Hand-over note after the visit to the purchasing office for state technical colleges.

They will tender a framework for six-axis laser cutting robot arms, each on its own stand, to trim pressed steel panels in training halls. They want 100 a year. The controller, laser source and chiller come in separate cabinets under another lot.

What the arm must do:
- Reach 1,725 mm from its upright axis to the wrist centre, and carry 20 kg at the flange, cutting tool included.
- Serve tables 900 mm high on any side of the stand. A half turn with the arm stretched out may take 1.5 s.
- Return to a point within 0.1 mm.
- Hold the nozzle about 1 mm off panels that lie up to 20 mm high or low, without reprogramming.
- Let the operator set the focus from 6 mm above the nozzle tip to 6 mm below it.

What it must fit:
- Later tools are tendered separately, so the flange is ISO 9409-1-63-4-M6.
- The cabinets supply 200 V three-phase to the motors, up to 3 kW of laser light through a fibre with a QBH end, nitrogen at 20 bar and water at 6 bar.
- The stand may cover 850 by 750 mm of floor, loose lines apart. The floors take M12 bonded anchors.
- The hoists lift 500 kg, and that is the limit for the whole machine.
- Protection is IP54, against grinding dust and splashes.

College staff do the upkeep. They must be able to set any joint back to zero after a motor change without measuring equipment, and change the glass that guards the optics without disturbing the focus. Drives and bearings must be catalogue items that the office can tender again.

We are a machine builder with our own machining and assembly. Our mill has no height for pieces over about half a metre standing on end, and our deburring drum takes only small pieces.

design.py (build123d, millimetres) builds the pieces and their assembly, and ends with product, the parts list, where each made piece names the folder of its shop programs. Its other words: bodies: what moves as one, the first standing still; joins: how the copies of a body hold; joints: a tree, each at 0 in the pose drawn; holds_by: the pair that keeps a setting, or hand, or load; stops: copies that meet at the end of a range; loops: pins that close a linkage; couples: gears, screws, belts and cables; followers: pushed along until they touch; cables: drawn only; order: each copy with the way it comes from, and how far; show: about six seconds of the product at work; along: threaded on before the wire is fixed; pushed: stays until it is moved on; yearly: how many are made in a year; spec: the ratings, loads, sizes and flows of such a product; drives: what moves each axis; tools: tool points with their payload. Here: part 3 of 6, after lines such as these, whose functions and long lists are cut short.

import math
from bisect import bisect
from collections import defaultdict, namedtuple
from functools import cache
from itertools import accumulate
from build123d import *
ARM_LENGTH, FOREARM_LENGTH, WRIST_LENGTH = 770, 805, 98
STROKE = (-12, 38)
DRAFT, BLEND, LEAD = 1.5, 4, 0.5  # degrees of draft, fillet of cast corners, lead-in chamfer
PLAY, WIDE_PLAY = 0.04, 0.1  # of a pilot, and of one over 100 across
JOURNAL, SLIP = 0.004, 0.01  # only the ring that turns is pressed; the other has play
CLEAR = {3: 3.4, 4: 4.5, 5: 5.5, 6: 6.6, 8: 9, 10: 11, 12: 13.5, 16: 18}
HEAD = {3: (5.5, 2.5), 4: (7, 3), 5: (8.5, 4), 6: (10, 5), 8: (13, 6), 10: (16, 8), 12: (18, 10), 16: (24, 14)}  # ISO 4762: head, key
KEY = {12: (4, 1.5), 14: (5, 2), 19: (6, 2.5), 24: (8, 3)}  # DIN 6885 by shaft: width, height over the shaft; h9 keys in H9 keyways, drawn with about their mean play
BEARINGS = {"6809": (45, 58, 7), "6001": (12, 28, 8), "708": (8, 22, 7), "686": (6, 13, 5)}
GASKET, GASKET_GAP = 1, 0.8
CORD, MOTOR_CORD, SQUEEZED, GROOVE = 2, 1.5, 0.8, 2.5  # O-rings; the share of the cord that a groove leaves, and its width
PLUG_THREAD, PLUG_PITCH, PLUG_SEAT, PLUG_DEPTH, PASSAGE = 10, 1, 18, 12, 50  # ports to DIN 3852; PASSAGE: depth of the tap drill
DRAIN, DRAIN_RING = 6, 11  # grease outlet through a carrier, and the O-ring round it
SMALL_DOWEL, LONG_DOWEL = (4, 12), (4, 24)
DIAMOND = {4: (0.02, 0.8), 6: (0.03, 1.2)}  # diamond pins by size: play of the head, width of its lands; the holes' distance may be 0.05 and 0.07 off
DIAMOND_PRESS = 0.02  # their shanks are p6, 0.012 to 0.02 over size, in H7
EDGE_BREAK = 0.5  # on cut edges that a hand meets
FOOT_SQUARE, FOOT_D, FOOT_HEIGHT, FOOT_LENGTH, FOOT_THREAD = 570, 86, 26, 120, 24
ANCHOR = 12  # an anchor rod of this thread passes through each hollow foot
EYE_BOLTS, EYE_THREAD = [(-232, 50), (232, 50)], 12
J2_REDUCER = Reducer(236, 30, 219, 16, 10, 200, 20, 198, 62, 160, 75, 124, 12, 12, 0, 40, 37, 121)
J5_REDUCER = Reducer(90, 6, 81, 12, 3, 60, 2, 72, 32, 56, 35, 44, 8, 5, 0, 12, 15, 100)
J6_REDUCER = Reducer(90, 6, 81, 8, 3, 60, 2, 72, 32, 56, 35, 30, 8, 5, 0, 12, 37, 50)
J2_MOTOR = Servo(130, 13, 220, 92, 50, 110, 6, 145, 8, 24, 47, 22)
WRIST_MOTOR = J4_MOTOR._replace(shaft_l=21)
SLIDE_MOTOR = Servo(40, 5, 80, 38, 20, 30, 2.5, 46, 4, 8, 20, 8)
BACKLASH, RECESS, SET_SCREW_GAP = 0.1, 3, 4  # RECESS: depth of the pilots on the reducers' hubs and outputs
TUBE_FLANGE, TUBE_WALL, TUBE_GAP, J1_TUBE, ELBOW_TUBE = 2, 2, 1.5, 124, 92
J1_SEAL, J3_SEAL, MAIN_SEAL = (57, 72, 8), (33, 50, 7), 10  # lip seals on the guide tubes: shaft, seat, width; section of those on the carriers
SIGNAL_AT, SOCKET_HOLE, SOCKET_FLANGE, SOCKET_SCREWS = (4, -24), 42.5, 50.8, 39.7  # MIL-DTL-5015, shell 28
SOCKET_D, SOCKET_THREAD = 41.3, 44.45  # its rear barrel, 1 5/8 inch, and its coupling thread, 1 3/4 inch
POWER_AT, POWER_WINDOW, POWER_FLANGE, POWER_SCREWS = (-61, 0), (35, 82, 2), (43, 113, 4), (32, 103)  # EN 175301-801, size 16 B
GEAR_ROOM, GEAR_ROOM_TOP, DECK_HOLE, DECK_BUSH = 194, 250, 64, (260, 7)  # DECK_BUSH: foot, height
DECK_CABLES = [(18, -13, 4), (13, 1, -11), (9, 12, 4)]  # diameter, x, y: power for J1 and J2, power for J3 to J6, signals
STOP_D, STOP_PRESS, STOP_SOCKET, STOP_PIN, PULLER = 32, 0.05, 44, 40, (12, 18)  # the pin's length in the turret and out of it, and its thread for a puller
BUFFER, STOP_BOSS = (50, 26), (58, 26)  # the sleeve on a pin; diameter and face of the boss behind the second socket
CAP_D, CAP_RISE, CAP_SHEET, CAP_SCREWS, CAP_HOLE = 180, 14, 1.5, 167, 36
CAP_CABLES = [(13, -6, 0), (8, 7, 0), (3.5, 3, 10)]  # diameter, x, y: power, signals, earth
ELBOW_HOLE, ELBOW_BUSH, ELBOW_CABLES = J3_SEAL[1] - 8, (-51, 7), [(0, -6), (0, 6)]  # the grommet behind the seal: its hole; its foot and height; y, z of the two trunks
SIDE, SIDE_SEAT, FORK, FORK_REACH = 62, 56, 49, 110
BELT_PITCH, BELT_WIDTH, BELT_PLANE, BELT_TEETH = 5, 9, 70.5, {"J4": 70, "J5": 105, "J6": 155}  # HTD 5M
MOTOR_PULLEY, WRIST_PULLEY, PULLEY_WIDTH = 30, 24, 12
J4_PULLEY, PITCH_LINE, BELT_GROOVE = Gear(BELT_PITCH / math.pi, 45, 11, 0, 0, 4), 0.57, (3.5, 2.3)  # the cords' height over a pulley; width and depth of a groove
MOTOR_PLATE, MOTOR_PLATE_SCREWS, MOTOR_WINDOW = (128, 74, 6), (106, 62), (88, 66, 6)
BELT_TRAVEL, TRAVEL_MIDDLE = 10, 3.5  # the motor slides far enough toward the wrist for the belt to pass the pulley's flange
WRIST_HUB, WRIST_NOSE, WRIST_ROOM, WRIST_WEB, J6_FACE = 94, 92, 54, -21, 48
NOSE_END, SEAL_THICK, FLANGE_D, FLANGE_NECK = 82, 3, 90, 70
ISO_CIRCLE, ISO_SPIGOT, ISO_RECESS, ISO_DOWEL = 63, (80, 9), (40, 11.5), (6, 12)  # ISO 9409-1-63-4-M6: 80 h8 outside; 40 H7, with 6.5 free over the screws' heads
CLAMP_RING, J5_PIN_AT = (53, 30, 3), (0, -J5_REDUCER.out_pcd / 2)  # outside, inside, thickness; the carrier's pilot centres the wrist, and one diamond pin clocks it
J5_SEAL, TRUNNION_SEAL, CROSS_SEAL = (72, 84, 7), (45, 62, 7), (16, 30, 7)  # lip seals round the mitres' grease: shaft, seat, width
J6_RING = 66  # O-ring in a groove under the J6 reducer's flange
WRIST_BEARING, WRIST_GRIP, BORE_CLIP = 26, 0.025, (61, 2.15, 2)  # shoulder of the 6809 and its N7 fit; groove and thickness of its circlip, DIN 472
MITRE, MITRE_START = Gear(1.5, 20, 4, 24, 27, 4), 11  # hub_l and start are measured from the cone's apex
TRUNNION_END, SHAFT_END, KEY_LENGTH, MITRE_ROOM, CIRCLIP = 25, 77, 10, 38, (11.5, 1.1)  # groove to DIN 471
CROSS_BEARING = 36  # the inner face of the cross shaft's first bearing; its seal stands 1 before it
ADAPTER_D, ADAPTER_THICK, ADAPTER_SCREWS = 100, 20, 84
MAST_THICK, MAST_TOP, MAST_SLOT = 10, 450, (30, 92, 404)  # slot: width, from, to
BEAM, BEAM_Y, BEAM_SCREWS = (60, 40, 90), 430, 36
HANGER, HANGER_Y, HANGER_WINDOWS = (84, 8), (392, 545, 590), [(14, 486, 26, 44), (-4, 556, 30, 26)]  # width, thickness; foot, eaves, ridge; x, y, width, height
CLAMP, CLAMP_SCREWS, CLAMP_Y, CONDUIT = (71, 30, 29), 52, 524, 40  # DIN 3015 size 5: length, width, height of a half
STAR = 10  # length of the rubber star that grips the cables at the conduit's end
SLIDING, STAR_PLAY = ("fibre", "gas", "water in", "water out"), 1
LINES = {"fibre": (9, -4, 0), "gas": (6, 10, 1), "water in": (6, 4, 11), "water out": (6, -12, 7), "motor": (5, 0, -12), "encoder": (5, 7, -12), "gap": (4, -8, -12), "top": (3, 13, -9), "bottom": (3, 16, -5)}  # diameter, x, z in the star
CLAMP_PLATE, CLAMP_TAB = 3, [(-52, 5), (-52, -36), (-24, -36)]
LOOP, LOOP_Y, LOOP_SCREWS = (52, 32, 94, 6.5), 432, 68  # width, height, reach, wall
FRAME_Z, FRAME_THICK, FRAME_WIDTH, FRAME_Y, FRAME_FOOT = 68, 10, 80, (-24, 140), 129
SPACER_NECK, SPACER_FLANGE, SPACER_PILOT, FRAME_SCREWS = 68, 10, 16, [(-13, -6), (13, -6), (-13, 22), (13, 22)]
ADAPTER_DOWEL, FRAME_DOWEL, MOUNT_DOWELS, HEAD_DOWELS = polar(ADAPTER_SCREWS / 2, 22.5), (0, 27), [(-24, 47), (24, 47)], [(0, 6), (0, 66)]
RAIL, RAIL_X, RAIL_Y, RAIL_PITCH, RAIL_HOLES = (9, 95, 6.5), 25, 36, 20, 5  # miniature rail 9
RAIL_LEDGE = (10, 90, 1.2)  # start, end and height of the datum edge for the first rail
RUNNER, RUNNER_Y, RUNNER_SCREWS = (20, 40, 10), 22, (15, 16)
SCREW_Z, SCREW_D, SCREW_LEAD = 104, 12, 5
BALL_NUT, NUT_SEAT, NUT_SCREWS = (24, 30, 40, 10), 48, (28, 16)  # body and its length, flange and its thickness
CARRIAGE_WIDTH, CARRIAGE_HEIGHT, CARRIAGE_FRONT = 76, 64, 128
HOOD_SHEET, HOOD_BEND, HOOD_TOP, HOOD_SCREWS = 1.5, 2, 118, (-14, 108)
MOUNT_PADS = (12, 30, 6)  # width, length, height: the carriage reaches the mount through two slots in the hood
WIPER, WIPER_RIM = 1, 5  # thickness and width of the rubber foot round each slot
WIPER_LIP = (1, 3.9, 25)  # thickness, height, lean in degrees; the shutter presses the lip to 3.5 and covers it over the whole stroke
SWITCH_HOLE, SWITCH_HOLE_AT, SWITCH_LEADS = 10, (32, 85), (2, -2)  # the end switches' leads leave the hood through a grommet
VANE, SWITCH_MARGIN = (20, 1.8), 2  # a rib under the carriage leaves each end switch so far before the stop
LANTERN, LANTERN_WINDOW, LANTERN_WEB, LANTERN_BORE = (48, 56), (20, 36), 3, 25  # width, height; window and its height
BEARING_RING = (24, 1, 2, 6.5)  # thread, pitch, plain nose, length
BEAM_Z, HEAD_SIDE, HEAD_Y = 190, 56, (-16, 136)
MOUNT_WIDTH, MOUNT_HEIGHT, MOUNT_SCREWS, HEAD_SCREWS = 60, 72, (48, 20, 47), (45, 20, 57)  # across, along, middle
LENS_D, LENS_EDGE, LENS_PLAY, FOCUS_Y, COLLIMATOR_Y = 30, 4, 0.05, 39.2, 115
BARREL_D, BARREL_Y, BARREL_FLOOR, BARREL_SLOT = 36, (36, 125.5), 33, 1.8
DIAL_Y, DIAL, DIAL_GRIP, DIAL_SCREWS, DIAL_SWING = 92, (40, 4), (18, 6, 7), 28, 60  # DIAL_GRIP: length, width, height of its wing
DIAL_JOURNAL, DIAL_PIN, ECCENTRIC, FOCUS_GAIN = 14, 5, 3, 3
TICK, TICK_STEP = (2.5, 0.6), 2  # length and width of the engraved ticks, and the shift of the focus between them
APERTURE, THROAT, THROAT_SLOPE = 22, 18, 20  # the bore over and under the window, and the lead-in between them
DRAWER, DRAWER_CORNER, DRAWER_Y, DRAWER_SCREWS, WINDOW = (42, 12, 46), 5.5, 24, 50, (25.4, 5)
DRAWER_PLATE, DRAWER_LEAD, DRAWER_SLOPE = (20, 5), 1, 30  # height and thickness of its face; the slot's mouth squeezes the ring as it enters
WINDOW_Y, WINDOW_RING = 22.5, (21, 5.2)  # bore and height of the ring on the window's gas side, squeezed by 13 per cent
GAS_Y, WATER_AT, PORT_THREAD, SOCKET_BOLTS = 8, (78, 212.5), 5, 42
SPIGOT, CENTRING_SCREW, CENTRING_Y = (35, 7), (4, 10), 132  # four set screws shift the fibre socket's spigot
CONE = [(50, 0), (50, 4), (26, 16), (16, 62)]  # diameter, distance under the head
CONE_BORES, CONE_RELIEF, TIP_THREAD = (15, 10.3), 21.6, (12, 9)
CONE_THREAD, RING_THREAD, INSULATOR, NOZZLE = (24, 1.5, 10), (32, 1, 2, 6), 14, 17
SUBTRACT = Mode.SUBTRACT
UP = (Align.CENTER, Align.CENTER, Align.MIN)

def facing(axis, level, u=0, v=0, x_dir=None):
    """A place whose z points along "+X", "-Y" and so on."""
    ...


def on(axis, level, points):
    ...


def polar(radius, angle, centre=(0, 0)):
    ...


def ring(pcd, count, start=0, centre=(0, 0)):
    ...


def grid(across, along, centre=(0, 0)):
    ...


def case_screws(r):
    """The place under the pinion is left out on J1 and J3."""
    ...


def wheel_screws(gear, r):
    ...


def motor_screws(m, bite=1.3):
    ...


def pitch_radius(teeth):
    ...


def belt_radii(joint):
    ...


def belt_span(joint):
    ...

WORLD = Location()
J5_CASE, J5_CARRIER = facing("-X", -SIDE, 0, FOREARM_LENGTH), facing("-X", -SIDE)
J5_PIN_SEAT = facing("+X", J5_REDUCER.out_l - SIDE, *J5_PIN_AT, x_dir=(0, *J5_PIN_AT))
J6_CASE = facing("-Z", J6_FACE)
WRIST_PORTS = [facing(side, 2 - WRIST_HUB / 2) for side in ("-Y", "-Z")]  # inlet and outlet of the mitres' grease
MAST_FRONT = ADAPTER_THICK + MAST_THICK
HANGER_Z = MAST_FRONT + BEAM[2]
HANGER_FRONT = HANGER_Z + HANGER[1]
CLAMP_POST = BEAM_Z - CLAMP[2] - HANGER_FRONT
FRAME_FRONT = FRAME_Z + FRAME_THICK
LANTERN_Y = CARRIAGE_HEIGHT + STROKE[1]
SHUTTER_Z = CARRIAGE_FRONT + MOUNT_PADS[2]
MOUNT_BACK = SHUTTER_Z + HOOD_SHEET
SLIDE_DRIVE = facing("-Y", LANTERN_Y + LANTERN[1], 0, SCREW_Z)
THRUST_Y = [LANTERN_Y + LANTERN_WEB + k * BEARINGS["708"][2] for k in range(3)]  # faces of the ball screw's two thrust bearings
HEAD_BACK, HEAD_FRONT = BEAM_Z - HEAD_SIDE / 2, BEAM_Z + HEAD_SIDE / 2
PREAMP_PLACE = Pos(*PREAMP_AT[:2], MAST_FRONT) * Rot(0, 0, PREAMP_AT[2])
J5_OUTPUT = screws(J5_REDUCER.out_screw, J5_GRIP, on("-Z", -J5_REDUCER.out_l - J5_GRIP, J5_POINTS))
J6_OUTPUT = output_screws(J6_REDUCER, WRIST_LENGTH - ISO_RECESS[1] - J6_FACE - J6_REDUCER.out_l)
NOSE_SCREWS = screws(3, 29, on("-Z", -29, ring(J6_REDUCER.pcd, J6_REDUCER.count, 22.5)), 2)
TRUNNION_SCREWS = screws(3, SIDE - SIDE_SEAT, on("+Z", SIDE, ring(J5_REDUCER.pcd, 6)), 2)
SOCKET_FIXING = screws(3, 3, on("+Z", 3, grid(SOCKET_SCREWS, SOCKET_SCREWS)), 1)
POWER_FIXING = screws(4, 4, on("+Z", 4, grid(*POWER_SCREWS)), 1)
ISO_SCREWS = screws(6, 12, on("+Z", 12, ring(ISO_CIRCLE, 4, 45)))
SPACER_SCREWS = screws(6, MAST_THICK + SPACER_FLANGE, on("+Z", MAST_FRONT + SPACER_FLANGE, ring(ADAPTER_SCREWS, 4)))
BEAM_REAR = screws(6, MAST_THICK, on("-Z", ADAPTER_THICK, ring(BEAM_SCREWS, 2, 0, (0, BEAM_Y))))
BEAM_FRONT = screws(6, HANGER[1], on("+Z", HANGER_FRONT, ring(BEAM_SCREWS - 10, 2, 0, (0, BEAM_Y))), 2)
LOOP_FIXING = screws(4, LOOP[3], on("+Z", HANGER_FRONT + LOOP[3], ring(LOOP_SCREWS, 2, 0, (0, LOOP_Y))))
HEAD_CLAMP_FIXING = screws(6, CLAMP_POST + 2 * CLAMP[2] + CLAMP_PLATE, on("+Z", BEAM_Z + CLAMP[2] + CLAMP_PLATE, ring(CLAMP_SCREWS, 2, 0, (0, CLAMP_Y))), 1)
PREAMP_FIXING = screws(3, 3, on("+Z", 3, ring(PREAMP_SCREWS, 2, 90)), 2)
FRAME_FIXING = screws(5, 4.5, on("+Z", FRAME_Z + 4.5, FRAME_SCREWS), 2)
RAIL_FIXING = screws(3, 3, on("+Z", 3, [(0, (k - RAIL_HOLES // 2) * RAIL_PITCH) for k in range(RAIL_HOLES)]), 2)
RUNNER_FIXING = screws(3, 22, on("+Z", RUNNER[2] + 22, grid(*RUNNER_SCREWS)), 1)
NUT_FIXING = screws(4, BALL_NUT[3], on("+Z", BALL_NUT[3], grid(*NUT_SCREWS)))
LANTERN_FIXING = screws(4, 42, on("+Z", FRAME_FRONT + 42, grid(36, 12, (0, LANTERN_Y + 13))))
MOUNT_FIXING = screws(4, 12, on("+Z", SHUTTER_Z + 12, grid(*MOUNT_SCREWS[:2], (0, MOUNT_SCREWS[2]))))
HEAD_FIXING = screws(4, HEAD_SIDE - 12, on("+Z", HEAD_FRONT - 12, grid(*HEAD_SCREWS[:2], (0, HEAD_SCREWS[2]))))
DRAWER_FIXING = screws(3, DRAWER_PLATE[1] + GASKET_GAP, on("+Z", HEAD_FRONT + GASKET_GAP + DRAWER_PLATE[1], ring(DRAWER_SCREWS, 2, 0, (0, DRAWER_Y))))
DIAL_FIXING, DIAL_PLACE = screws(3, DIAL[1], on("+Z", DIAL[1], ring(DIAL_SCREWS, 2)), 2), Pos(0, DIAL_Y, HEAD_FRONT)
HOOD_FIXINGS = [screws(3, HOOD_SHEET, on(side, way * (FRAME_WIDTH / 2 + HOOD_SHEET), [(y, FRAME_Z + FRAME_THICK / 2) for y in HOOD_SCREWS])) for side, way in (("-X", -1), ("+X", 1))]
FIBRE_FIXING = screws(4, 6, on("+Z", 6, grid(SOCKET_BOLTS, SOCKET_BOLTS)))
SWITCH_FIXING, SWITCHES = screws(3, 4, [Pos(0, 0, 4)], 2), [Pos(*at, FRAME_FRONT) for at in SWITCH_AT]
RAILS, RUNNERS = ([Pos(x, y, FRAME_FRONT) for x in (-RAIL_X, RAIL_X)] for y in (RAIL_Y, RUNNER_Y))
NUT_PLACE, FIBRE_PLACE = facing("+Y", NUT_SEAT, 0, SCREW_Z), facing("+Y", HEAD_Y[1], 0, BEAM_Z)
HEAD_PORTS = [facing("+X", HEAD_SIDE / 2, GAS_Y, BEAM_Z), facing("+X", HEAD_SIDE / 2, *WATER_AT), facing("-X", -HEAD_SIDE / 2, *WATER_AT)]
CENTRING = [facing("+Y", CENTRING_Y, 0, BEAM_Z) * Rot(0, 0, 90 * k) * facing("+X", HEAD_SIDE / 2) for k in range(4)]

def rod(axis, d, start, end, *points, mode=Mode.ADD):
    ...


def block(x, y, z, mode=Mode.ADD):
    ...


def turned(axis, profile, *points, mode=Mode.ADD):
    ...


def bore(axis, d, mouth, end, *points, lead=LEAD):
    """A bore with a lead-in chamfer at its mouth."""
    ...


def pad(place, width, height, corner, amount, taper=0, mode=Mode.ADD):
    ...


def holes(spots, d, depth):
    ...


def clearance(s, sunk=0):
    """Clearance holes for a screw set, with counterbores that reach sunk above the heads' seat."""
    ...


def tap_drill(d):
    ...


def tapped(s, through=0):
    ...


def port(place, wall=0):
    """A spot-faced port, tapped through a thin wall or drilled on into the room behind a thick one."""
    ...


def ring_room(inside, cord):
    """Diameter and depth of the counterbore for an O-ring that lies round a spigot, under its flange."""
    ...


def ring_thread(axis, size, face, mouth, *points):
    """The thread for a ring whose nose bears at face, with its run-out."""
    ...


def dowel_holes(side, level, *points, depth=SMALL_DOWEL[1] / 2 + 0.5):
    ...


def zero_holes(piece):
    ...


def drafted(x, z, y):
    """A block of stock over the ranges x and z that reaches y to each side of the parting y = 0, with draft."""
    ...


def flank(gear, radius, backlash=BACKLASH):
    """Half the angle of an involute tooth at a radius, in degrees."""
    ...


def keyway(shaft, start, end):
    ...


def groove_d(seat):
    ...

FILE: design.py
def make_motor_plate():
    length, width, thick = MOTOR_PLATE
    with BuildPart() as plate:
        with BuildSketch():
            RectangleRounded(length, width, 8)
            with Locations(*grid(*MOTOR_PLATE_SCREWS)):  # the slots set the belt's tension
                SlotCenterToCenter(BELT_TRAVEL, CLEAR[4], mode=SUBTRACT)
        extrude(amount=thick)
        bore("Z", WRIST_MOTOR.pilot, 0, thick)
        tapped(motor_screws(WRIST_MOTOR), thick)
    return plate.part


@cache
def wrist_skin():
    half = WRIST_HUB / 2
    with BuildPart() as skin:
        rod("X", WRIST_HUB, -half - 4, half + 4)
        rod("Z", WRIST_NOSE, 0, J6_FACE + 4)
        fillet(skin.edges(Select.NEW), BLEND / 2)
        add(drafted((-half - 3, half + 3), (-60, J6_FACE + 3), 60), mode=Mode.INTERSECT)
    return skin.part


def make_wrist_housing():
    half, seat = WRIST_HUB / 2, J5_REDUCER.out_l - SIDE
    _, outer, wide = BEARINGS["6809"]
    with BuildPart() as wrist:
        add(wrist_skin())
        block((-half, half), (-60, 60), (-60, J6_FACE), mode=Mode.INTERSECT)
        rod("X", J5_REDUCER.body + 2, -half, seat - 2, mode=SUBTRACT)
        bore("X", J5_REDUCER.out, seat - 2, seat)
        bore("X", J5_SEAL[1], -half, J5_SEAL[2] - half)
        bore("X", TRUNNION_SEAL[1], half, half - TRUNNION_SEAL[2])
        bore("X", outer - WRIST_GRIP, half - TRUNNION_SEAL[2], WRIST_BEARING)
        rod("X", BORE_CLIP[0], WRIST_BEARING + wide, WRIST_BEARING + wide + BORE_CLIP[1], mode=SUBTRACT)
        rod("X", WRIST_ROOM, WRIST_WEB, half, mode=SUBTRACT)
        bore("Z", J6_REDUCER.pilot, J6_FACE, J6_FACE - RECESS)
        rod("Z", MITRE_ROOM, 0, J6_FACE, mode=SUBTRACT)
        clearance(J5_OUTPUT.at(J5_CARRIER))
        rod("X", ISO_DOWEL[0], seat, WRIST_WEB, J5_PIN_AT, mode=SUBTRACT)
        turned("Z", grid(2 * GROOVE, 2 * SQUEEZED * CORD, (J6_RING + CORD, J6_FACE)), mode=SUBTRACT)
        tapped(NOSE_SCREWS.at(J6_CASE))
        for place in WRIST_PORTS:
            port(place, (WRIST_HUB - WRIST_ROOM) / 2)
        zero_holes("Wrist housing")
    return wrist.part


def make_clamp_ring():
    """It spreads the 84 kN of the J5 screws over the cast web, at 95 MPa, and keeps the pin in; friction alone then holds 270 N m."""
    outside, inside, thick = CLAMP_RING
    with BuildPart() as part:
        Cylinder(outside / 2, thick, align=UP)
        Hole(inside / 2)
        clearance(J5_OUTPUT.at(facing("+X", WRIST_WEB).inverse() * J5_CARRIER))
    return part.part


def make_wrist_nose():
    with BuildPart() as nose:
        rod("Z", WRIST_NOSE, J6_FACE + J6_REDUCER.flange, NOSE_END)
        bore("Z", J6_REDUCER.body, J6_FACE + J6_REDUCER.flange, NOSE_END)
        clearance(NOSE_SCREWS.at(J6_CASE), 10)
        zero_holes("Wrist nose")
    return nose.part


def make_tool_flange():
    seat, back = J6_FACE + J6_REDUCER.out_l - WRIST_LENGTH, NOSE_END + SEAL_THICK - WRIST_LENGTH
    spigot, step = ISO_SPIGOT[0] - PLAY / 2, -ISO_SPIGOT[1]
    with BuildPart() as flange:
        turned("Z", [(0, seat - 2), (FLANGE_NECK - 1, seat - 2), (FLANGE_NECK, seat - 1.5), (FLANGE_NECK, back), (FLANGE_D, back), (FLANGE_D, step - LEAD), (FLANGE_D - 1, step),
                     (spigot, step), (spigot, -LEAD), (spigot - 1, 0), (0, 0)])
        bore("Z", J6_REDUCER.out, seat - 2, seat)
        bore("Z", ISO_RECESS[0], 0, -ISO_RECESS[1])
        rod("Z", 20, seat, 0, mode=SUBTRACT)
        clearance(J6_OUTPUT.at(Pos(0, 0, -WRIST_LENGTH) * J6_CASE))
        tapped(ISO_SCREWS)
        holes([Pos(0, ISO_CIRCLE / 2)], ISO_DOWEL[0], ISO_DOWEL[1] / 2)
        zero_holes("Tool flange")
    return flange.part


def make_trunnion():
    """The wrist's second bearing floats on it: the J5 reducer alone locates the wrist along the axis."""
    journal = BEARINGS["6809"][0] - SLIP
    _, outer, wide = BEARINGS["6001"]
    spigot = J5_REDUCER.body - PLAY
    with BuildPart() as trunnion:
        turned("Z", [(0, TRUNNION_END), (journal - 1, TRUNNION_END), (journal, TRUNNION_END + LEAD), (journal, FORK), (spigot - 1, FORK), (spigot, FORK + LEAD),
                     (spigot, SIDE_SEAT), (J5_REDUCER.od, SIDE_SEAT), (J5_REDUCER.od, SIDE), (0, SIDE)])
        bore("Z", CROSS_SEAL[1], TRUNNION_END, CROSS_BEARING - 1)
        bore("Z", outer + SLIP, CROSS_BEARING - 1, CROSS_BEARING + wide)
        bore("Z", outer + SLIP, SIDE, SIDE - wide)
        rod("Z", outer - 4, TRUNNION_END, SIDE, mode=SUBTRACT)
        clearance(TRUNNION_SCREWS)
    return trunnion.part


def key_stations():
    return MITRE.hub_l - 8, BELT_PLANE


def make_cross_shaft():
    d = BEARINGS["6001"][0]
    (width, height), seat, journal, track = KEY[d], d - PLAY / 2, d + JOURNAL, CROSS_SEAL[0]
    with BuildPart() as shaft:
        turned("Z", [(0, MITRE_START), (seat - 1, MITRE_START), (seat, MITRE_START + LEAD), (seat, MITRE.hub_l), (track - 1, MITRE.hub_l), (track, MITRE.hub_l + LEAD), (track, CROSS_BEARING), (journal, CROSS_BEARING),
                     (journal, SIDE), (CIRCLIP[0], SIDE), (CIRCLIP[0], SIDE + CIRCLIP[1]), (seat, SIDE + CIRCLIP[1]), (seat, SHAFT_END - LEAD), (seat - 1, SHAFT_END), (0, SHAFT_END)])
        with BuildSketch(Plane.YZ.offset(d / 2 + height - width)):
            with Locations(*[(0, z) for z in key_stations()]):
                SlotOverall(KEY_LENGTH, width, rotation=90)
        extrude(amount=width, mode=SUBTRACT)
    return shaft.part

# ---- Tool adapter, mast and slide


def make_tool_adapter():
    pilot = ISO_RECESS[0] - PLAY
    with BuildPart() as adapter:
        turned("Z", [(0, -RECESS), (pilot - 1, -RECESS), (pilot, LEAD - RECESS), (pilot, 0), (ADAPTER_D - 2, 0), (ADAPTER_D, 1), (ADAPTER_D, ADAPTER_THICK), (0, ADAPTER_THICK)])
        bore("Z", 30, ADAPTER_THICK, -RECESS)
        clearance(ISO_SCREWS, ADAPTER_THICK)
        tapped(SPACER_SCREWS)
        holes([facing("-Z", 0, 0, ISO_CIRCLE / 2)], ISO_DOWEL[0], ISO_DOWEL[1] / 2 + 1)
        dowel_holes("+Z", ADAPTER_THICK, ADAPTER_DOWEL)
    return adapter.part


def make_mast():
    width, low, high = MAST_SLOT
    with BuildPart() as mast:
        with BuildSketch(Plane.XY.offset(ADAPTER_THICK)) as outline:
            Rectangle(ADAPTER_D, MAST_TOP, align=(Align.CENTER, Align.MIN))
            fillet(outline.vertices().group_by(Axis.Y)[-1], 3)
            Circle(ADAPTER_D / 2)
            Circle(30.5 / 2, mode=SUBTRACT)
            with Locations((0, (low + high) / 2)):
                RectangleRounded(width, high - low, 6, mode=SUBTRACT)
        extrude(amount=MAST_THICK)
        chamfer(mast.edges().filter_by(Plane.XY), EDGE_BREAK)
        clearance(SPACER_SCREWS)
        clearance(BEAM_REAR)
        dowel_holes("+Z", MAST_FRONT, ADAPTER_DOWEL, depth=MAST_THICK)
        tapped(PREAMP_FIXING.at(PREAMP_PLACE), MAST_THICK)
    return mast.part


def make_mast_beam():
    with BuildPart() as beam:
        with Locations((0, BEAM_Y, MAST_FRONT)):
            Box(*BEAM, align=UP)
        tapped(BEAM_REAR)
        tapped(BEAM_FRONT)
    return beam.part


def make_hanger_plate():
    half, (foot, eaves, ridge) = HANGER[0] / 2, HANGER_Y
    with BuildPart() as plate:
        with BuildSketch(Plane.XY.offset(HANGER_Z)) as outline:
            Polygon((-half, foot), (half, foot), (half, eaves), (half / 3, ridge), (-half / 3, ridge), (-half, eaves), align=None)
            fillet(outline.vertices(), 10)
            for x, y, width, height in HANGER_WINDOWS:
                with Locations((x, y)):
                    RectangleRounded(width, height, 5, mode=SUBTRACT)
        extrude(amount=HANGER[1])
        clearance(BEAM_FRONT)
        tapped(LOOP_FIXING, HANGER[1])
        tapped(HEAD_CLAMP_FIXING, HANGER[1])
    return plate.part


def make_clamp_post():
    with BuildPart() as post:
        Box(CLAMP[0] - 1, CLAMP[1], CLAMP_POST, align=UP)
        holes(on("+Z", CLAMP_POST, ring(CLAMP_SCREWS, 2)), CLEAR[6], CLAMP_POST)
    return post.part


def make_clamp_plate():
    length, width, _ = CLAMP
    with BuildPart() as plate:
        with BuildSketch() as outline:  # the tab takes the ties of the loose lines
            Polygon((length / 2, -width / 2), (length / 2, width / 2), (-length / 2, width / 2), (-length / 2, CLAMP_TAB[0][1]), *CLAMP_TAB, (CLAMP_TAB[-1][0], -width / 2), align=None)
            fillet(outline.vertices(), 3)
            with Locations(*ring(CLAMP_SCREWS, 2)):
                Circle(CLEAR[6] / 2, mode=SUBTRACT)
        extrude(amount=CLAMP_PLATE)
    return plate.part


def make_line_loop():
    width, height, reach, wall = LOOP
    with BuildPart() as loop:
        with BuildSketch(Plane.XZ.offset(-LOOP_Y)) as outline:
            with Locations((0, HANGER_FRONT)):
                Rectangle(width, reach, align=(Align.CENTER, Align.MIN))
                fillet(outline.vertices().group_by(Axis.Y)[-1], 12)
                Rectangle(LOOP_SCREWS + 12, wall, align=(Align.CENTER, Align.MIN))
                RectangleRounded(width - 2 * wall, 2 * (reach - wall), 12 - wall, mode=SUBTRACT)
        extrude(amount=height / 2, both=True)
        clearance(LOOP_FIXING)
    return loop.part


def make_slide_spacer():
    rear, front, shoulder = 30 - PLAY, SPACER_PILOT - PLAY, MAST_FRONT + SPACER_FLANGE
    with BuildPart() as spacer:
        turned("Z", [(0, ADAPTER_THICK - 5), (rear - 1, ADAPTER_THICK - 5), (rear, ADAPTER_THICK - 4.5), (rear, MAST_FRONT), (ADAPTER_D, MAST_FRONT), (ADAPTER_D, shoulder - 1), (ADAPTER_D - 2, shoulder), (SPACER_NECK, shoulder),
                     (SPACER_NECK, FRAME_Z), (front, FRAME_Z), (front, FRAME_Z + RECESS - LEAD), (front - 1, FRAME_Z + RECESS), (0, FRAME_Z + RECESS)])
        clearance(SPACER_SCREWS)
        tapped(FRAME_FIXING)
        dowel_holes("-Z", MAST_FRONT, ADAPTER_DOWEL, depth=SPACER_FLANGE)
        dowel_holes("+Z", FRAME_Z, FRAME_DOWEL)
    return spacer.part


def make_slide_frame():
    half, (_, outer, wide) = FRAME_WIDTH / 2, BEARINGS["686"]
    with BuildPart() as frame:
        block((-half, half), FRAME_Y, (FRAME_Z, FRAME_FRONT))
        block((-half, half), (FRAME_Y[0], STROKE[0]), (FRAME_Z, FRAME_FOOT))
        block((-half, -RAIL_X - RAIL[0] / 2), RAIL_LEDGE[:2], (FRAME_Z, FRAME_FRONT + RAIL_LEDGE[2]))
        chamfer(frame.edges().filter_by(Axis.Y).group_by(Axis.Z)[-1], HOOD_BEND)
        bore("Z", SPACER_PILOT, FRAME_Z, FRAME_FRONT)
        dowel_holes("-Z", FRAME_Z, FRAME_DOWEL, depth=FRAME_THICK)
        bore("Y", outer + SLIP, FRAME_Y[0], FRAME_Y[0] + wide + 4, (0, SCREW_Z))  # the screw's lower bearing floats
        rod("Y", outer - 2, FRAME_Y[0], STROKE[0], (0, SCREW_Z), mode=SUBTRACT)
        clearance(FRAME_FIXING, 6)
        for s in (LANTERN_FIXING, *(RAIL_FIXING.at(place) for place in RAILS), *(SWITCH_FIXING.at(place) for place in SWITCHES)):
            tapped(s, FRAME_THICK)
        for s in HOOD_FIXINGS:
            tapped(s)
    return frame.part


def pad_centres():
    return ring(MOUNT_SCREWS[0], 2, 0, (0, MOUNT_SCREWS[2]))


def hood_slot():
    """Width and length of the slot that a pad of the carriage runs in."""
    return MOUNT_PADS[0] + 2, MOUNT_PADS[1] + STROKE[1] - STROKE[0] + 2


def slot_places():
    return [Pos(x, y + sum(STROKE) / 2, FRAME_FOOT + HOOD_SHEET) for x, y in pad_centres()]


def make_slide_hood():
    """With the frame's foot, the lantern's wall and the shutter it shuts in the ball screw, the rails and the end switches. Its seams are bedded in sealing compound."""
    with BuildPart() as hood:
        with BuildSketch(Plane.XZ.offset(-HOOD_TOP)):
            with Locations((0, FRAME_Z)):
                for grow, mode in ((HOOD_SHEET, Mode.ADD), (0, SUBTRACT)):
                    RectangleRounded(FRAME_WIDTH + 2 * grow, 2 * (FRAME_FOOT - FRAME_Z + grow), HOOD_BEND + grow, mode=mode)
        extrude(amount=HOOD_TOP - FRAME_Y[0])
        split(bisect_by=Plane.XY.offset(FRAME_Z))
        for place in slot_places():
            pad(place, *hood_slot(), 1, -HOOD_SHEET, mode=SUBTRACT)
        for s in HOOD_FIXINGS:
            clearance(s)
    return hood.part


def make_slot_wiper():
    """Its lip leans out from the slot, so that water on the hood presses it on the shutter."""
    (width, length), (thick, height, lean) = hood_slot(), WIPER_LIP
    with BuildPart() as wiper:
        for grow, mode in ((1 + thick, Mode.ADD), (1, SUBTRACT)):
            pad(WORLD, width + 2 * grow, length + 2 * grow, 1 + grow, height, -lean, mode)
        with BuildSketch():
            RectangleRounded(width + 2 * WIPER_RIM, length + 2 * WIPER_RIM, WIPER_RIM)
            RectangleRounded(width, length, 1, mode=SUBTRACT)
        extrude(amount=WIPER)
    return wiper.part


def make_slide_shutter():
    """It is clamped between the carriage and the mount, and moves with them."""
    with BuildPart() as shutter:
        pad(Pos(0, (FRAME_Y[0] + HOOD_TOP) / 2, SHUTTER_Z), CARRIAGE_WIDTH, HOOD_TOP - FRAME_Y[0], 3, HOOD_SHEET)
        clearance(MOUNT_FIXING)
        holes(on("+Z", MOUNT_BACK, MOUNT_DOWELS), CLEAR[SMALL_DOWEL[0]], HOOD_SHEET)
    return shutter.part


def make_carriage():
    half, back = CARRIAGE_WIDTH / 2, FRAME_FRONT + RUNNER[2]
    with BuildPart() as carriage:
        block((-half, half), (0, CARRIAGE_HEIGHT), (back, CARRIAGE_FRONT))
        block((-VANE[0] / 2, VANE[0] / 2), (0, NUT_SEAT), (back - VANE[1], back))
        with Locations(*on("+Z", CARRIAGE_FRONT, pad_centres())):
            Box(*MOUNT_PADS, align=UP)
        rod("Y", BALL_NUT[2] + 1, NUT_SEAT, CARRIAGE_HEIGHT, (0, SCREW_Z), mode=SUBTRACT)
        bore("Y", BALL_NUT[0], NUT_SEAT, 0, (0, SCREW_Z))
        tapped(NUT_FIXING.at(NUT_PLACE))
        tapped(MOUNT_FIXING)
        dowel_holes("+Z", SHUTTER_Z, *MOUNT_DOWELS)
        for place in RUNNERS:
            clearance(RUNNER_FIXING.at(place), 30)
    return carriage.part


def make_motor_lantern():
    """A ring clamps the outer rings of the thrust pair, and a nut the inner ones; the pair's own faces set the preload."""
    (width, height), outer = LANTERN, BEARINGS["708"][1]
    top, axis, floor = LANTERN_Y + height, (0, SCREW_Z), THRUST_Y[2] + BEARING_RING[3]
    with BuildPart() as lantern:
        block((-FRAME_WIDTH / 2, FRAME_WIDTH / 2), (LANTERN_Y, HOOD_TOP), (FRAME_FRONT, FRAME_FOOT))  # this wall closes the top of the hood
        chamfer(lantern.edges().filter_by(Axis.Y).group_by(Axis.Z)[-1], HOOD_BEND)
        block((-width / 2, width / 2), (LANTERN_Y, top), (FRAME_FRONT, FRAME_FOOT))
        rod("Y", SWITCH_HOLE, LANTERN_Y, HOOD_TOP, SWITCH_HOLE_AT, mode=SUBTRACT)
        bore("Y", SLIDE_MOTOR.pilot, top, top - RECESS, axis)
        rod("Y", LANTERN_BORE, floor, top, axis, mode=SUBTRACT)
        ring_thread("Y", BEARING_RING, THRUST_Y[2], floor, axis)
        rod("Y", outer + SLIP, THRUST_Y[2], THRUST_Y[0], axis, mode=SUBTRACT)
        rod("Y", outer - 4, LANTERN_Y, top, axis, mode=SUBTRACT)
        rod("X", LANTERN_WINDOW[0], -width, width, (LANTERN_Y + LANTERN_WINDOW[1], SCREW_Z), mode=SUBTRACT)
        rod("Z", LANTERN_WINDOW[0], SCREW_Z, FRAME_FOOT, (0, LANTERN_Y + LANTERN_WINDOW[1]), mode=SUBTRACT)
        clearance(LANTERN_FIXING, 10)
        tapped(motor_screws(SLIDE_MOTOR).at(SLIDE_DRIVE))
    return lantern.part


# ---- Cutting head


def make_head_mount():
    with BuildPart() as mount:
        block((-MOUNT_WIDTH / 2, MOUNT_WIDTH / 2), (0, MOUNT_HEIGHT), (MOUNT_BACK, HEAD_BACK))
        clearance(MOUNT_FIXING, 30)
        tapped(HEAD_FIXING)
        dowel_holes("-Z", MOUNT_BACK, *MOUNT_DOWELS)
        dowel_holes("+Z", HEAD_BACK, *HEAD_DOWELS)
    return mount.part


def dial_ticks():
    """Start and end of each tick on the dial's rim."""
    reach = ECCENTRIC * FOCUS_GAIN
    angles = [90 + math.degrees(math.asin(k * TICK_STEP / reach)) for k in range(-3, 4)]
    return [[polar(r, a) for r in (DIAL[0] / 2 - TICK[0], DIAL[0] / 2 + 1)] for a in angles]


def index_tick():
    return [(0, DIAL_Y + DIAL[0] / 2 + k * 2 * TICK[0]) for k in (0, 1)]


def engrave(level, *lines):
    for start, end in lines:
        along = Vector(end) - Vector(start)
        with BuildSketch(Plane((*start, level), (0, 0, 1), along)) as vee:
            RegularPolygon(TICK[1] / 2, 4)
        extrude(vee.sketch, along.length, mode=SUBTRACT)


def drawer_mouth():
    """Depth of the lead-in round the drawer's slot."""
    return DRAWER_LEAD / math.tan(math.radians(DRAWER_SLOPE))


def make_head_body():
    half, axis, floor, (d, pitch, length) = HEAD_SIDE / 2, (0, BEAM_Z), DRAWER_Y - DRAWER[1] / 2, CONE_THREAD
    throat = floor - (APERTURE - THROAT) / 2 * math.tan(math.radians(THROAT_SLOPE))
    with BuildPart() as head:
        block((-half, half), HEAD_Y, (HEAD_BACK, HEAD_FRONT))
        turned("Y", [(0, HEAD_Y[0]), (THROAT, HEAD_Y[0]), (THROAT, throat), (APERTURE, floor), (APERTURE, BARREL_FLOOR), (0, BARREL_FLOOR)], axis, mode=SUBTRACT)
        bore("Y", BARREL_D, HEAD_Y[1], BARREL_FLOOR, axis)
        rod("Y", d, HEAD_Y[0], HEAD_Y[0] + length + 3, axis, mode=SUBTRACT)
        rod("Y", d - pitch, HEAD_Y[0], HEAD_Y[0] + length + 3 + 2 * pitch, axis, mode=SUBTRACT)
        holes([facing("-Y", HEAD_Y[0], *axis)], *ring_room(d, CORD))
        pad(Pos(0, DRAWER_Y, HEAD_FRONT), *DRAWER[:2], DRAWER_CORNER, -DRAWER[2], mode=SUBTRACT)
        pad(Pos(0, DRAWER_Y, HEAD_FRONT - drawer_mouth()), *DRAWER[:2], DRAWER_CORNER, drawer_mouth(), -DRAWER_SLOPE, SUBTRACT)
        ring_d, ring_depth = ring_room(DIAL_JOURNAL, MOTOR_CORD)
        holes([DIAL_PLACE], ring_d, ring_depth)
        bore("Z", DIAL_JOURNAL, HEAD_FRONT - ring_depth, BEAM_Z, (0, DIAL_Y))
        engrave(HEAD_FRONT, index_tick())
        rod("X", tap_drill(PORT_THREAD), 0, half, (GAS_Y, BEAM_Z), mode=SUBTRACT)
        rod("X", tap_drill(PORT_THREAD), -half, half, WATER_AT, mode=SUBTRACT)
        holes(HEAD_PORTS, PORT_THREAD, 7)
        holes(CENTRING, CENTRING_SCREW[0], half)
        clearance(HEAD_FIXING, 13)
        dowel_holes("-Z", HEAD_BACK, *HEAD_DOWELS)
        for s in (DRAWER_FIXING, FIBRE_FIXING.at(FIBRE_PLACE), DIAL_FIXING.at(DIAL_PLACE)):
            tapped(s)
    return head.part


def make_lens_barrel():
    """One bore centres both lenses; the dial's pin runs in the slot across it."""
    d, (foot, top), slot = BARREL_D - PLAY, BARREL_Y, (DIAL_PIN + PLAY) / 2
    with BuildPart() as barrel:
        rod("Z", d, foot, top)
        chamfer(barrel.edges().filter_by(GeomType.CIRCLE), LEAD)
        rod("Z", LENS_D - 4, foot, top, mode=SUBTRACT)
        rod("Z", LENS_D + LENS_PLAY, FOCUS_Y, top, mode=SUBTRACT)
        ring_thread("Z", RING_THREAD, COLLIMATOR_Y + LENS_EDGE, top)
        block((-d, d), (-d, BARREL_SLOT - BARREL_D / 2), (DIAL_Y - slot, DIAL_Y + slot), mode=SUBTRACT)
    return barrel.part


def make_focus_dial():
    """Its eccentric pin moves the barrel; two screws in its slots end its swing and clamp it."""
    (d, thick), (length, width, height), journal = DIAL, DIAL_GRIP, DIAL_JOURNAL - PLAY
    end = (BARREL_D - HEAD_SIDE) / 2 + 0.2
    with BuildPart() as dial:
        turned("Z", [(0, end), (journal - 1, end), (journal, end + LEAD), (journal, 0), (d, 0), (d, thick), (length, thick), (length, thick + height), (0, thick + height)])
        rod("Z", DIAL_PIN, end - BARREL_SLOT, end, (ECCENTRIC, 0))
        for side in (-1, 1):
            block((side * width / 2, side * d), (-d, d), (thick, thick + height), mode=SUBTRACT)
        with BuildSketch():
            for middle in (0, 180):
                SlotArc(Edge.make_circle(DIAL_SCREWS / 2, start_angle=middle - DIAL_SWING, end_angle=middle + DIAL_SWING), CLEAR[DIAL_FIXING.d])
        extrude(amount=thick, mode=SUBTRACT)
        engrave(thick, *dial_ticks())
    return dial.part


def make_lens_spacer():
    with BuildPart() as spacer:
        Cylinder(LENS_D / 2, COLLIMATOR_Y - FOCUS_Y - LENS_EDGE, align=UP)
        Hole(LENS_D / 2 - 2)
    return spacer.part


def make_window_drawer():
    (width, thick, depth), (height, plate), back = DRAWER, DRAWER_PLATE, HEAD_FRONT + GASKET_GAP
    y = (DRAWER_Y - thick / 2 + 0.1, DRAWER_Y + thick / 2 - 0.1)
    with BuildPart() as drawer:
        block((DRAWER_CORNER - width / 2, width / 2 - DRAWER_CORNER), y, (HEAD_FRONT - depth + 1, back))
        block((-HEAD_SIDE / 2, HEAD_SIDE / 2), (DRAWER_Y - height / 2, DRAWER_Y + height / 2), (back, back + plate))
        rod("Y", WINDOW_RING[0], *y, (0, BEAM_Z), mode=SUBTRACT)
        bore("Y", WINDOW[0] + 0.2, y[0], WINDOW_Y + WINDOW[1], (0, BEAM_Z))
        clearance(DRAWER_FIXING)
    return drawer.part


def make_drawer_gasket():
    with BuildPart() as gasket:
        with BuildSketch():
            Rectangle(HEAD_SIDE, DRAWER_PLATE[0])
            RectangleRounded(DRAWER[0], DRAWER[1] + DRAWER_LEAD, DRAWER_CORNER, mode=SUBTRACT)
            with Locations(*ring(DRAWER_SCREWS, 2)):
                Circle(CLEAR[DRAWER_FIXING.d] / 2, mode=SUBTRACT)
        extrude(amount=GASKET)
    return gasket.part


def make_nozzle_cone():
    d, pitch, length = CONE_THREAD
    end = CONE[-1][1]
    with BuildPart() as cone:
        turned("Z", [(0, -length), (d - 2, -length), (d, 1 - length), (d, -3), (CONE_RELIEF, -3), (CONE_RELIEF, 0), *CONE, (0, end)])
        rod("Z", CONE_BORES[0], -length, 24, mode=SUBTRACT)
        rod("Z", CONE_BORES[1], 0, end, mode=SUBTRACT)
        rod("Z", TIP_THREAD[0], end - TIP_THREAD[1], end, mode=SUBTRACT)
    return cone.part


# ---- Bought units


def reducer_case(r):
    """The ring with the pins or the circular spline, and the outer races of the main bearings."""
    race, gap = r.out + 0.6, 8 if r.od > 200 else 3
    pilot = r.pilot - (WIDE_PLAY if r.pilot > 100 else PLAY)
    groove = [(pilot, 8), (groove_d(r.pilot), 8), (groove_d(r.pilot), 8 + GROOVE), (pilot, 8 + GROOVE)] if r.pilot_h > 12 else []
    seal = [(race, MAIN_SEAL - r.body_l), (r.out + 2 * MAIN_SEAL, MAIN_SEAL - r.body_l), (r.out + 2 * MAIN_SEAL, -r.body_l)] if r.od > 200 else [(race, -r.body_l)]
    rear = [(race, r.pilot_h)] if r.od > 200 else [(r.hub + 0.6, r.pilot_h), (r.hub + 0.6, r.pilot_h - 5), (race, r.pilot_h - 5)]
    with BuildPart() as case:
        turned("Z", [*seal, (r.body - 1, -r.body_l), (r.body - PLAY, LEAD - r.body_l), (r.body - PLAY, -r.flange), (r.od, -r.flange), (r.od, 0), (pilot, 0), *groove, (pilot, r.pilot_h - LEAD), (r.pilot - 1, r.pilot_h),
                     *rear, (race, -7.7), (race + 2 * gap, -7.7), (race + 2 * gap, -16.3), (race, -16.3)])
        clearance(case_screws(r))
    return case.part


def reducer_carrier(r, fixing, drain=None):
    """The output with its inner races; J2's shows the ends of its three crankshafts."""
    gap, rear = (8, r.pilot_h - 1) if r.od > 200 else (3, r.pilot_h - 5.3)
    with BuildPart() as carrier:
        turned("Z", [(0, -r.out_l), (r.out - 1, -r.out_l), (r.out - PLAY, LEAD - r.out_l), (r.out - PLAY, -16), (r.out + 2 * gap, -16), (r.out + 2 * gap, -8), (r.out - PLAY, -8), (r.out - PLAY, rear),
                     (r.hub + PLAY, rear), (r.hub + PLAY, PLAY - 6), (r.hub + 12.6, PLAY - 6), (r.hub + 12.6, -12 - PLAY), (0, -12 - PLAY)])
        if r.bore:
            rod("Z", r.bore, -r.out_l, 0, mode=SUBTRACT)
            rod("Z", r.bore + 8.1, -r.out_l, TUBE_FLANGE - r.out_l, mode=SUBTRACT)
        if r is J2_REDUCER:
            rod("Z", 64, rear, rear + 8, *ring(r.hub + 64.6, 3))
            rod("Z", 28, -r.out_l, 6 - r.out_l, *ring(76, 3), mode=SUBTRACT)
        if r is J5_REDUCER:
            holes([J5_CARRIER.inverse() * J5_PIN_SEAT], ISO_DOWEL[0], ISO_DOWEL[1] / 2 + 1)
        if drain:
            rod("Z", DRAIN, -r.out_l, rear, drain, mode=SUBTRACT)
        tapped(fixing, fixing.depth)
    return carrier.part


def reducer_input(r, gear=None):
    """The eccentric shaft, input gear or wave generator."""
    with BuildPart() as shaft:
        turned("Z", [(r.bore, -12), (r.hub + 12, -12), (r.hub + 12, -6), (r.hub - PLAY, -6), (r.hub - PLAY, r.hub_l - LEAD), (r.hub - 1, r.hub_l), (r.bore, r.hub_l)])
        if gear:
            fixing = wheel_screws(gear, r).at(Pos(0, 0, r.hub_l - RECESS))
            tapped(fixing, fixing.depth)
        elif r is J2_REDUCER:
            bore("Z", J2_MOTOR.shaft, r.hub_l, -4)
            keyway(J2_MOTOR.shaft, -4, r.hub_l)
        else:
            shaft_key(r.hub, r.hub_l - 12, r.hub_l - 2)
        if r is J6_REDUCER:  # the shoulder sets the mitre's mounting distance and takes its thrust
            rod("Z", r.hub + 4, r.pilot_h + 1, J6_FACE - MITRE.hub_l)
    return shaft.part


def shaft_key(d, start, end):
    width, height = KEY[d]
    with BuildSketch(Plane.YZ) as key:
        with Locations((0, (start + end) / 2)):
            SlotOverall(end - start, width - PLAY, rotation=90)
    extrude(key.sketch, d / 2 + height)


def rotor_profile(m, gap):
    """Shaft with encoder disc, brake disc and magnet stack, from the back to the flange."""
    steps = [(0.5 * m.cap, -m.body - 0.6 * m.cap_l, -m.body - 0.4 * m.cap_l), (0.65 * m.frame, -0.9 * m.body, -0.84 * m.body), (0.5 * m.frame, -0.68 * m.body, -0.16 * m.body)]
    inside = [p for d, a, b in steps for p in ((m.shaft + 2 * gap, a - gap), (d + 2 * gap, a - gap), (d + 2 * gap, b + gap), (m.shaft + 2 * gap, b + gap))]
    return [(0, inside[0][1]), *inside[1:]]


def sockets(m):
    """The ends of a motor's keyed plugs, for power with the brake and for the encoder."""
    return (m.frame / 2 + m.socket, 0, -0.85 * m.body), (m.cap / 2 + m.socket, 0, -m.body - m.cap_l / 2)


def servo_case(m):
    notch = m.frame - m.pcd / math.sqrt(2) + HEAD[m.screw][0] + 2
    with BuildPart() as case:
        with BuildSketch() as flange:
            Rectangle(m.frame, m.frame)
            chamfer(flange.vertices(), m.frame / 20)
        extrude(amount=-m.flange)
        with BuildSketch():
            Rectangle(m.frame, m.frame)
            with GridLocations(m.frame, m.frame, 2, 2):
                RectangleRounded(notch, notch, HEAD[m.screw][0] / 2 + 1, mode=SUBTRACT)
        extrude(amount=-m.body)
        for level in (0.2, 0.72):  # joints of the end shield and the brake housing
            with BuildSketch(Plane.XY.offset(-level * m.body)):
                Rectangle(m.frame + 2, m.frame + 2)
                Rectangle(m.frame - 2, m.frame - 2, mode=SUBTRACT)
            extrude(amount=1, mode=SUBTRACT)
        turned("Z", [(0, -m.body - m.cap_l), (m.cap - 6, -m.body - m.cap_l), (m.cap, 3 - m.body - m.cap_l), (m.cap, -m.body), (0, -m.body)])
        turned("Z", [(0, 0), (m.pilot - PLAY, 0), (m.pilot - PLAY, m.pilot_h - LEAD), (m.pilot - 1, m.pilot_h), (0, m.pilot_h)])
        for (x, y, z), d in zip(sockets(m), (0.24 * m.frame, 0.18 * m.frame)):
            rod("X", d, 0, x, (y, z))
        turned("Z", [*rotor_profile(m, 0.3), (m.shaft + 0.6, m.pilot_h), (0, m.pilot_h)], mode=SUBTRACT)
        clearance(motor_screws(m))
    return case.part


def servo_rotor(m):
    with BuildPart() as rotor:
        turned("Z", [*rotor_profile(m, -PLAY / 4), (m.shaft - PLAY / 2, m.shaft_l - LEAD), (m.shaft - 1, m.shaft_l), (0, m.shaft_l)])
        if m.shaft in KEY:
            shaft_key(m.shaft, m.pilot_h + 4, m.shaft_l - 2)
    return rotor.part


def pulley(teeth, shaft):
    radius, half = pitch_radius(teeth) - PITCH_LINE, PULLEY_WIDTH / 2
    with BuildPart() as part:
        with BuildSketch():
            Circle(radius)
            with PolarLocations(radius, teeth):
                Polygon((0.3, -1.9), (0.3, 1.9), (-2.2, 1.1), (-2.2, -1.1), align=None, mode=SUBTRACT)
        extrude(amount=half - 1, both=True)
        for way in (-1, 1):
            rod("Z", 2 * radius + 5, way * (half - 1), way * half)
        bore("Z", shaft, -half, half)
        keyway(shaft, -half, half)
        rod("X", 4, 0, radius, mode=SUBTRACT)
    return part.part


def belt_point(joint, s, out):
    """The point that lies s along the loop from the top of the motor's pulley, and out beyond the pitch line."""
    (motor, driven), span = belt_radii(joint), belt_span(joint)
    a = math.asin((motor - driven) / span)
    run, wrap = span * math.cos(a), driven * (math.pi - 2 * a)
    if s < run:
        return (motor + out) * math.sin(a) + s * math.cos(a), (motor + out) * math.cos(a) - s * math.sin(a)
    if s < run + wrap:
        return polar(driven + out, math.degrees(math.pi / 2 - a - (s - run) / driven), (span, 0))
    if (s := s - run - wrap) < run:
        return span + (driven + out) * math.sin(a) - s * math.cos(a), -(driven + out) * math.cos(a) - s * math.sin(a)
    return polar(motor + out, math.degrees(a - math.pi / 2 - (s - run) / motor))


def pulley_turns(joint):
    """The angles at which the grooves of the motor's and the driven pulley meet the belt's teeth."""
    teeth = [belt_point(joint, (k + 0.5) * BELT_PITCH, 0) for k in range(BELT_TEETH[joint])]
    return [math.degrees(math.atan2(y, x - centre)) for (x, y), centre in ((min(teeth), 0), (max(teeth), belt_span(joint)))]


def belt(joint):
    (motor, driven), span, back = belt_radii(joint), belt_span(joint), 1.2
    inside = [belt_point(joint, (k + 0.5) * BELT_PITCH + u, out) for k in range(BELT_TEETH[joint]) for u, out in ((-1.6, -0.54), (-0.9, -2.5), (0.9, -2.5), (1.6, -0.54))]
    start, end = belt_point(joint, 0, back), belt_point(joint, math.sqrt(span**2 - (motor - driven) ** 2), back)
    with BuildPart() as part:
        with BuildSketch():
            with BuildLine():
                Line(start, end)
                ThreePointArc(end, (span + driven + back, 0), (end[0], -end[1]))
                Line((end[0], -end[1]), (start[0], -start[1]))
                ThreePointArc((start[0], -start[1]), (-motor - back, 0), start)
            make_face()
            Polygon(*inside[::-1], align=None, mode=SUBTRACT)
        extrude(amount=BELT_WIDTH / 2, both=True)
    return part.part

def make_mitre_gear():
    """The cone's apex is the origin; the teeth are those of a spur gear on the back cone, and taper to the apex."""
    pitch, step = MITRE.module * MITRE.teeth / 2, 360 / MITRE.teeth
    spur = MITRE._replace(teeth=MITRE.teeth * math.sqrt(2))
    heights = [MITRE.module * h for h in (-1.25, -0.4, 0.3, 1)]
    side = [(pitch * (pitch + h / math.sqrt(2)) / (pitch - h / math.sqrt(2)), math.sqrt(2) * flank(spur, pitch * math.sqrt(2) + h)) for h in heights]
    outline = [polar(r, k * step + way * a) for k in range(MITRE.teeth) for way in (-1, 1) for r, a in side[::-way]]
    with BuildPart() as gear:
        loft([Face(Wire.make_polygon([(x * z / pitch, y * z / pitch, z) for x, y in outline])) for z in (MITRE_START - 2, pitch + 2)], ruled=True)
        turned("Z", [(0, MITRE_START), (2 * MITRE_START, MITRE_START), (2 * MITRE_START + 3, MITRE_START - 1.5), (2 * pitch + 6, pitch - 3), (2 * pitch - 4, pitch + 2), (0, pitch + 2)], mode=Mode.INTERSECT)
        rod("Z", MITRE.hub, pitch + 1.5, MITRE.hub_l)
        bore("Z", J6_REDUCER.hub, MITRE.hub_l, 0)
        keyway(J6_REDUCER.hub, 0, MITRE.hub_l)
        rod("X", MITRE.screw, 0, MITRE.hub, (0, MITRE.hub_l - 6), mode=SUBTRACT)
    return gear.part


def washer(inside, outside, thick):
    with BuildPart() as part:
        Cylinder(outside / 2, thick, align=UP)
        Hole(inside / 2)
    return part.part


def bearing_ring(name, outer):
    inside, outside, wide = BEARINGS[name]
    split_at = inside + 0.32 * (outside - inside)
    return washer(split_at + 0.1, outside, wide) if outer else washer(inside, split_at, wide)


def main_seal(r):
    return r.out, r.out + 2 * MAIN_SEAL, MAIN_SEAL


def lip_seal(shaft, seat, width):
    """DIN 3760: the rubber coat is over the seat's size; the open side faces the grease."""
    with BuildPart() as seal:
        turned("Z", [(seat + 0.3, 0), (seat + 0.3, width), (seat - 4, width), (seat - 4, 2), (shaft + 6, 2), (shaft + 4, width - 1), (shaft - 0.4, width - 2), (shaft + 2, 0)])
    return seal.part


def make_flange_seal():
    """It grips the flange's neck, and its lip runs on the nose outside the screws."""
    inside, outside = FLANGE_NECK - 2, WRIST_NOSE + 2
    with BuildPart() as seal:
        turned("Z", [(inside, 0.5), (outside - 7, 0.5), (outside - 4, -0.4), (outside - 3, 0.2), (outside, 0.2), (outside, SEAL_THICK), (inside, SEAL_THICK)])
    return seal.part


def o_ring(inside, cord):
    with BuildPart() as seal:
        Torus((inside + cord) / 2, cord / 2)
    return seal.part


def hexagon(flats, start, end, mode=Mode.ADD):
    with BuildSketch(Plane.XY.offset(start)) as outline:
        RegularPolygon(flats / 2, 6, major_radius=False)
    extrude(outline.sketch, end - start, mode=mode)


def make_screw(d, length):
    with BuildPart() as screw:
        turned("Z", [(0, -length), (d, -length), (d, 0), (HEAD[d][0], 0), (HEAD[d][0], 0.9 * d), (HEAD[d][0] - 0.2 * d, d), (0, d)])
        hexagon(HEAD[d][1], 0.45 * d, d, SUBTRACT)
    return screw.part


def make_set_screw(d, length):
    with BuildPart() as screw:
        turned("Z", [(0, -length), (d - 1, -length), (d, 0.5 - length), (d, 0), (0, 0)])
        hexagon(d / 2, -2, 0, SUBTRACT)
    return screw.part


def make_dowel(d, length):
    with BuildPart() as pin:
        Cylinder(d / 2, length, align=UP)
        chamfer(pin.edges().filter_by(GeomType.CIRCLE), 0.4)
    return pin.part


def make_diamond_pin(d, length):
    """Its lower half is pressed in; the upper half is relieved along x, and bears on two lands."""
    play, land = DIAMOND[d]
    with BuildPart() as pin:
        rod("Z", d - play, length / 2, length)
        chamfer(pin.edges().sort_by(Axis.Z)[-1], LEAD)
        with BuildSketch():
            Polygon((land / 2, -d / 2), (0.4 * d, 0), (land / 2, d / 2), (-land / 2, d / 2), (-0.4 * d, 0), (-land / 2, -d / 2), align=None)
        extrude(amount=length, mode=Mode.INTERSECT)
        add(make_dowel(d + DIAMOND_PRESS, length / 2))
    return pin.part


def make_key():
    with BuildPart() as key:
        with BuildSketch():
            SlotOverall(KEY_LENGTH, KEY[12][0], rotation=90)
        extrude(amount=KEY[12][0])
    return key.part


def make_circlip():
    with BuildPart() as clip:
        add(washer(CIRCLIP[0], 16, 1))
        block((0, 10), (-1, 1), (0, 1), mode=SUBTRACT)
    return clip.part


def make_bore_circlip():
    groove, _, thick = BORE_CLIP
    with BuildPart() as clip:
        add(washer(groove - 10, groove, thick))
        block((0, groove), (-6, 6), (0, thick), mode=SUBTRACT)
        holes(on("+Z", thick, [polar(groove / 2 - 3, a) for a in (-18, 18)]), 2.5, thick)
    return clip.part


def make_levelling_foot():
    with BuildPart() as foot:
        turned("Z", [(0, 0), (FOOT_D - 4, 0), (FOOT_D, 3), (FOOT_D, 14), (FOOT_D - 14, FOOT_HEIGHT - 4), (36, FOOT_HEIGHT), (FOOT_THREAD, FOOT_HEIGHT), (FOOT_THREAD, FOOT_LENGTH), (0, FOOT_LENGTH)])
        hexagon(27, FOOT_HEIGHT, FOOT_HEIGHT + 12)
        rod("Z", CLEAR[ANCHOR], 0, FOOT_LENGTH, mode=SUBTRACT)
    return foot.part


def make_foot_nut():
    with BuildPart() as nut:
        hexagon(36, 0, 12)
        Hole(FOOT_THREAD / 2)
    return nut.part


def make_eye_bolt():
    with BuildPart() as bolt:
        turned("Z", [(0, -20), (EYE_THREAD, -20), (EYE_THREAD, 0), (30, 0), (30, 5), (18, 11), (0, 11)])
        with Locations(facing("+X", 0, 0, 28)):
            Torus(21, 5.5)
    return bolt.part


def make_grease_plug():
    with BuildPart() as plug:
        turned("Z", [(0, -8), (PLUG_THREAD, -8), (PLUG_THREAD, 0), (14, 0), (14, 3), (12, 4), (0, 4)])
        hexagon(5, 0.5, 4, SUBTRACT)
    return plug.part


def make_air_fitting():
    with BuildPart() as fitting:
        turned("Z", [(0, -PLUG_DEPTH), (PLUG_THREAD, -PLUG_DEPTH), (PLUG_THREAD, 0), (14, 0), (14, 22), (19, 22), (19, 41), (16, 43), (0, 43)])
        hexagon(15, 0, 8)
        Hole(2)
    return fitting.part


def make_elbow_fitting():
    with BuildPart() as fitting:
        turned("Z", [(0, -4), (5, -4), (5, 0), (9, 0), (9, 16), (0, 16)])
        rod("X", 11, -5, 18, (0, 11))
        rod("Z", 2.5, -4, 11, mode=SUBTRACT)
        rod("X", 6, -2, 18, (0, 11), mode=SUBTRACT)
    return fitting.part


def make_grommet():
    with BuildPart() as part:
        turned("Z", [(0, -2), (CAP_HOLE + 4, -2), (CAP_HOLE + 4, 0), (CAP_HOLE + 0.6, 0), (CAP_HOLE + 0.6, CAP_SHEET), (CAP_HOLE + 6, CAP_SHEET), (CAP_HOLE + 3, CAP_SHEET + 3), (0, CAP_SHEET + 3)])
        for d, *at in CAP_CABLES:
            rod("Z", d, -2, CAP_SHEET + 3, at, mode=SUBTRACT)
    return part.part


def tube_grommet(hole, height, cables):
    """It closes the cast hole at a guide tube's end, and grips the cables."""
    with BuildPart() as part:
        turned("Z", [(0, 0), (hole, 0), (hole + 2.5, 2), (hole + 2.5, height), (0, height)])
        for d, *at in cables:
            rod("Z", d, 0, height, at, mode=SUBTRACT)
    return part.part


def make_deck_grommet():
    return tube_grommet(DECK_HOLE, DECK_BUSH[1], DECK_CABLES)


def make_elbow_grommet():
    return tube_grommet(ELBOW_HOLE, ELBOW_BUSH[1], [(d, *at) for (d, *_), at in zip(CAP_CABLES, ELBOW_CABLES)])


def make_switch_grommet():
    with BuildPart() as part:
        turned("Z", [(0, -8), (SWITCH_HOLE, -8), (SWITCH_HOLE + 0.6, -7), (SWITCH_HOLE + 0.6, 0), (SWITCH_HOLE + 3, 0), (SWITCH_HOLE + 3, 2), (0, 2)])
        rod("Z", LINES["top"][0], -8, 2, *[(x, 0) for x in SWITCH_LEADS], mode=SUBTRACT)
    return part.part


def make_cable_star():
    with BuildPart() as star:
        rod("Z", CONDUIT + 1, 0, STAR)
        for name, (d, *at) in LINES.items():
            rod("Z", d + STAR_PLAY * (name in SLIDING), 0, STAR, at, mode=SUBTRACT)
    return star.part


def make_stop_buffer():
    with BuildPart() as buffer:
        Cylinder(BUFFER[0] / 2, BUFFER[1], align=UP)
        chamfer(buffer.edges().filter_by(GeomType.CIRCLE), 1)
        Hole(STOP_D / 2 - 0.2)
    return buffer.part


def make_harness_socket():
    with BuildPart() as socket:
        pad(WORLD, SOCKET_FLANGE, SOCKET_FLANGE, 4, 3)
        rod("Z", SOCKET_D, -16, 0)
        rod("Z", SOCKET_THREAD, 0, 22)
        rod("Z", SOCKET_D - 4, 8, 22, mode=SUBTRACT)
        block((SOCKET_D / 2 - 4, SOCKET_D / 2 - 1), (-1, 1), (8, 20))  # key
        clearance(SOCKET_FIXING)
    return socket.part


def make_power_socket():
    width, length, _ = POWER_WINDOW
    with BuildPart() as socket:
        pad(WORLD, *POWER_FLANGE, POWER_FIXING.grip)
        pad(WORLD, POWER_FLANGE[0], length + 11, 4, 27)
        rod("X", 5, -POWER_FLANGE[0] / 2 - 4, POWER_FLANGE[0] / 2 + 4, (-28, 18), (28, 18))  # pegs for the hood's levers
        pad(WORLD, width - 1, length - 1, 2, -16)
        pad(Pos(0, 0, 12), *POWER_WINDOW, 15, mode=SUBTRACT)
        block((-3, 3), (length / 2 - 4, length / 2), (12, 24))  # key
        clearance(POWER_FIXING)
    return socket.part
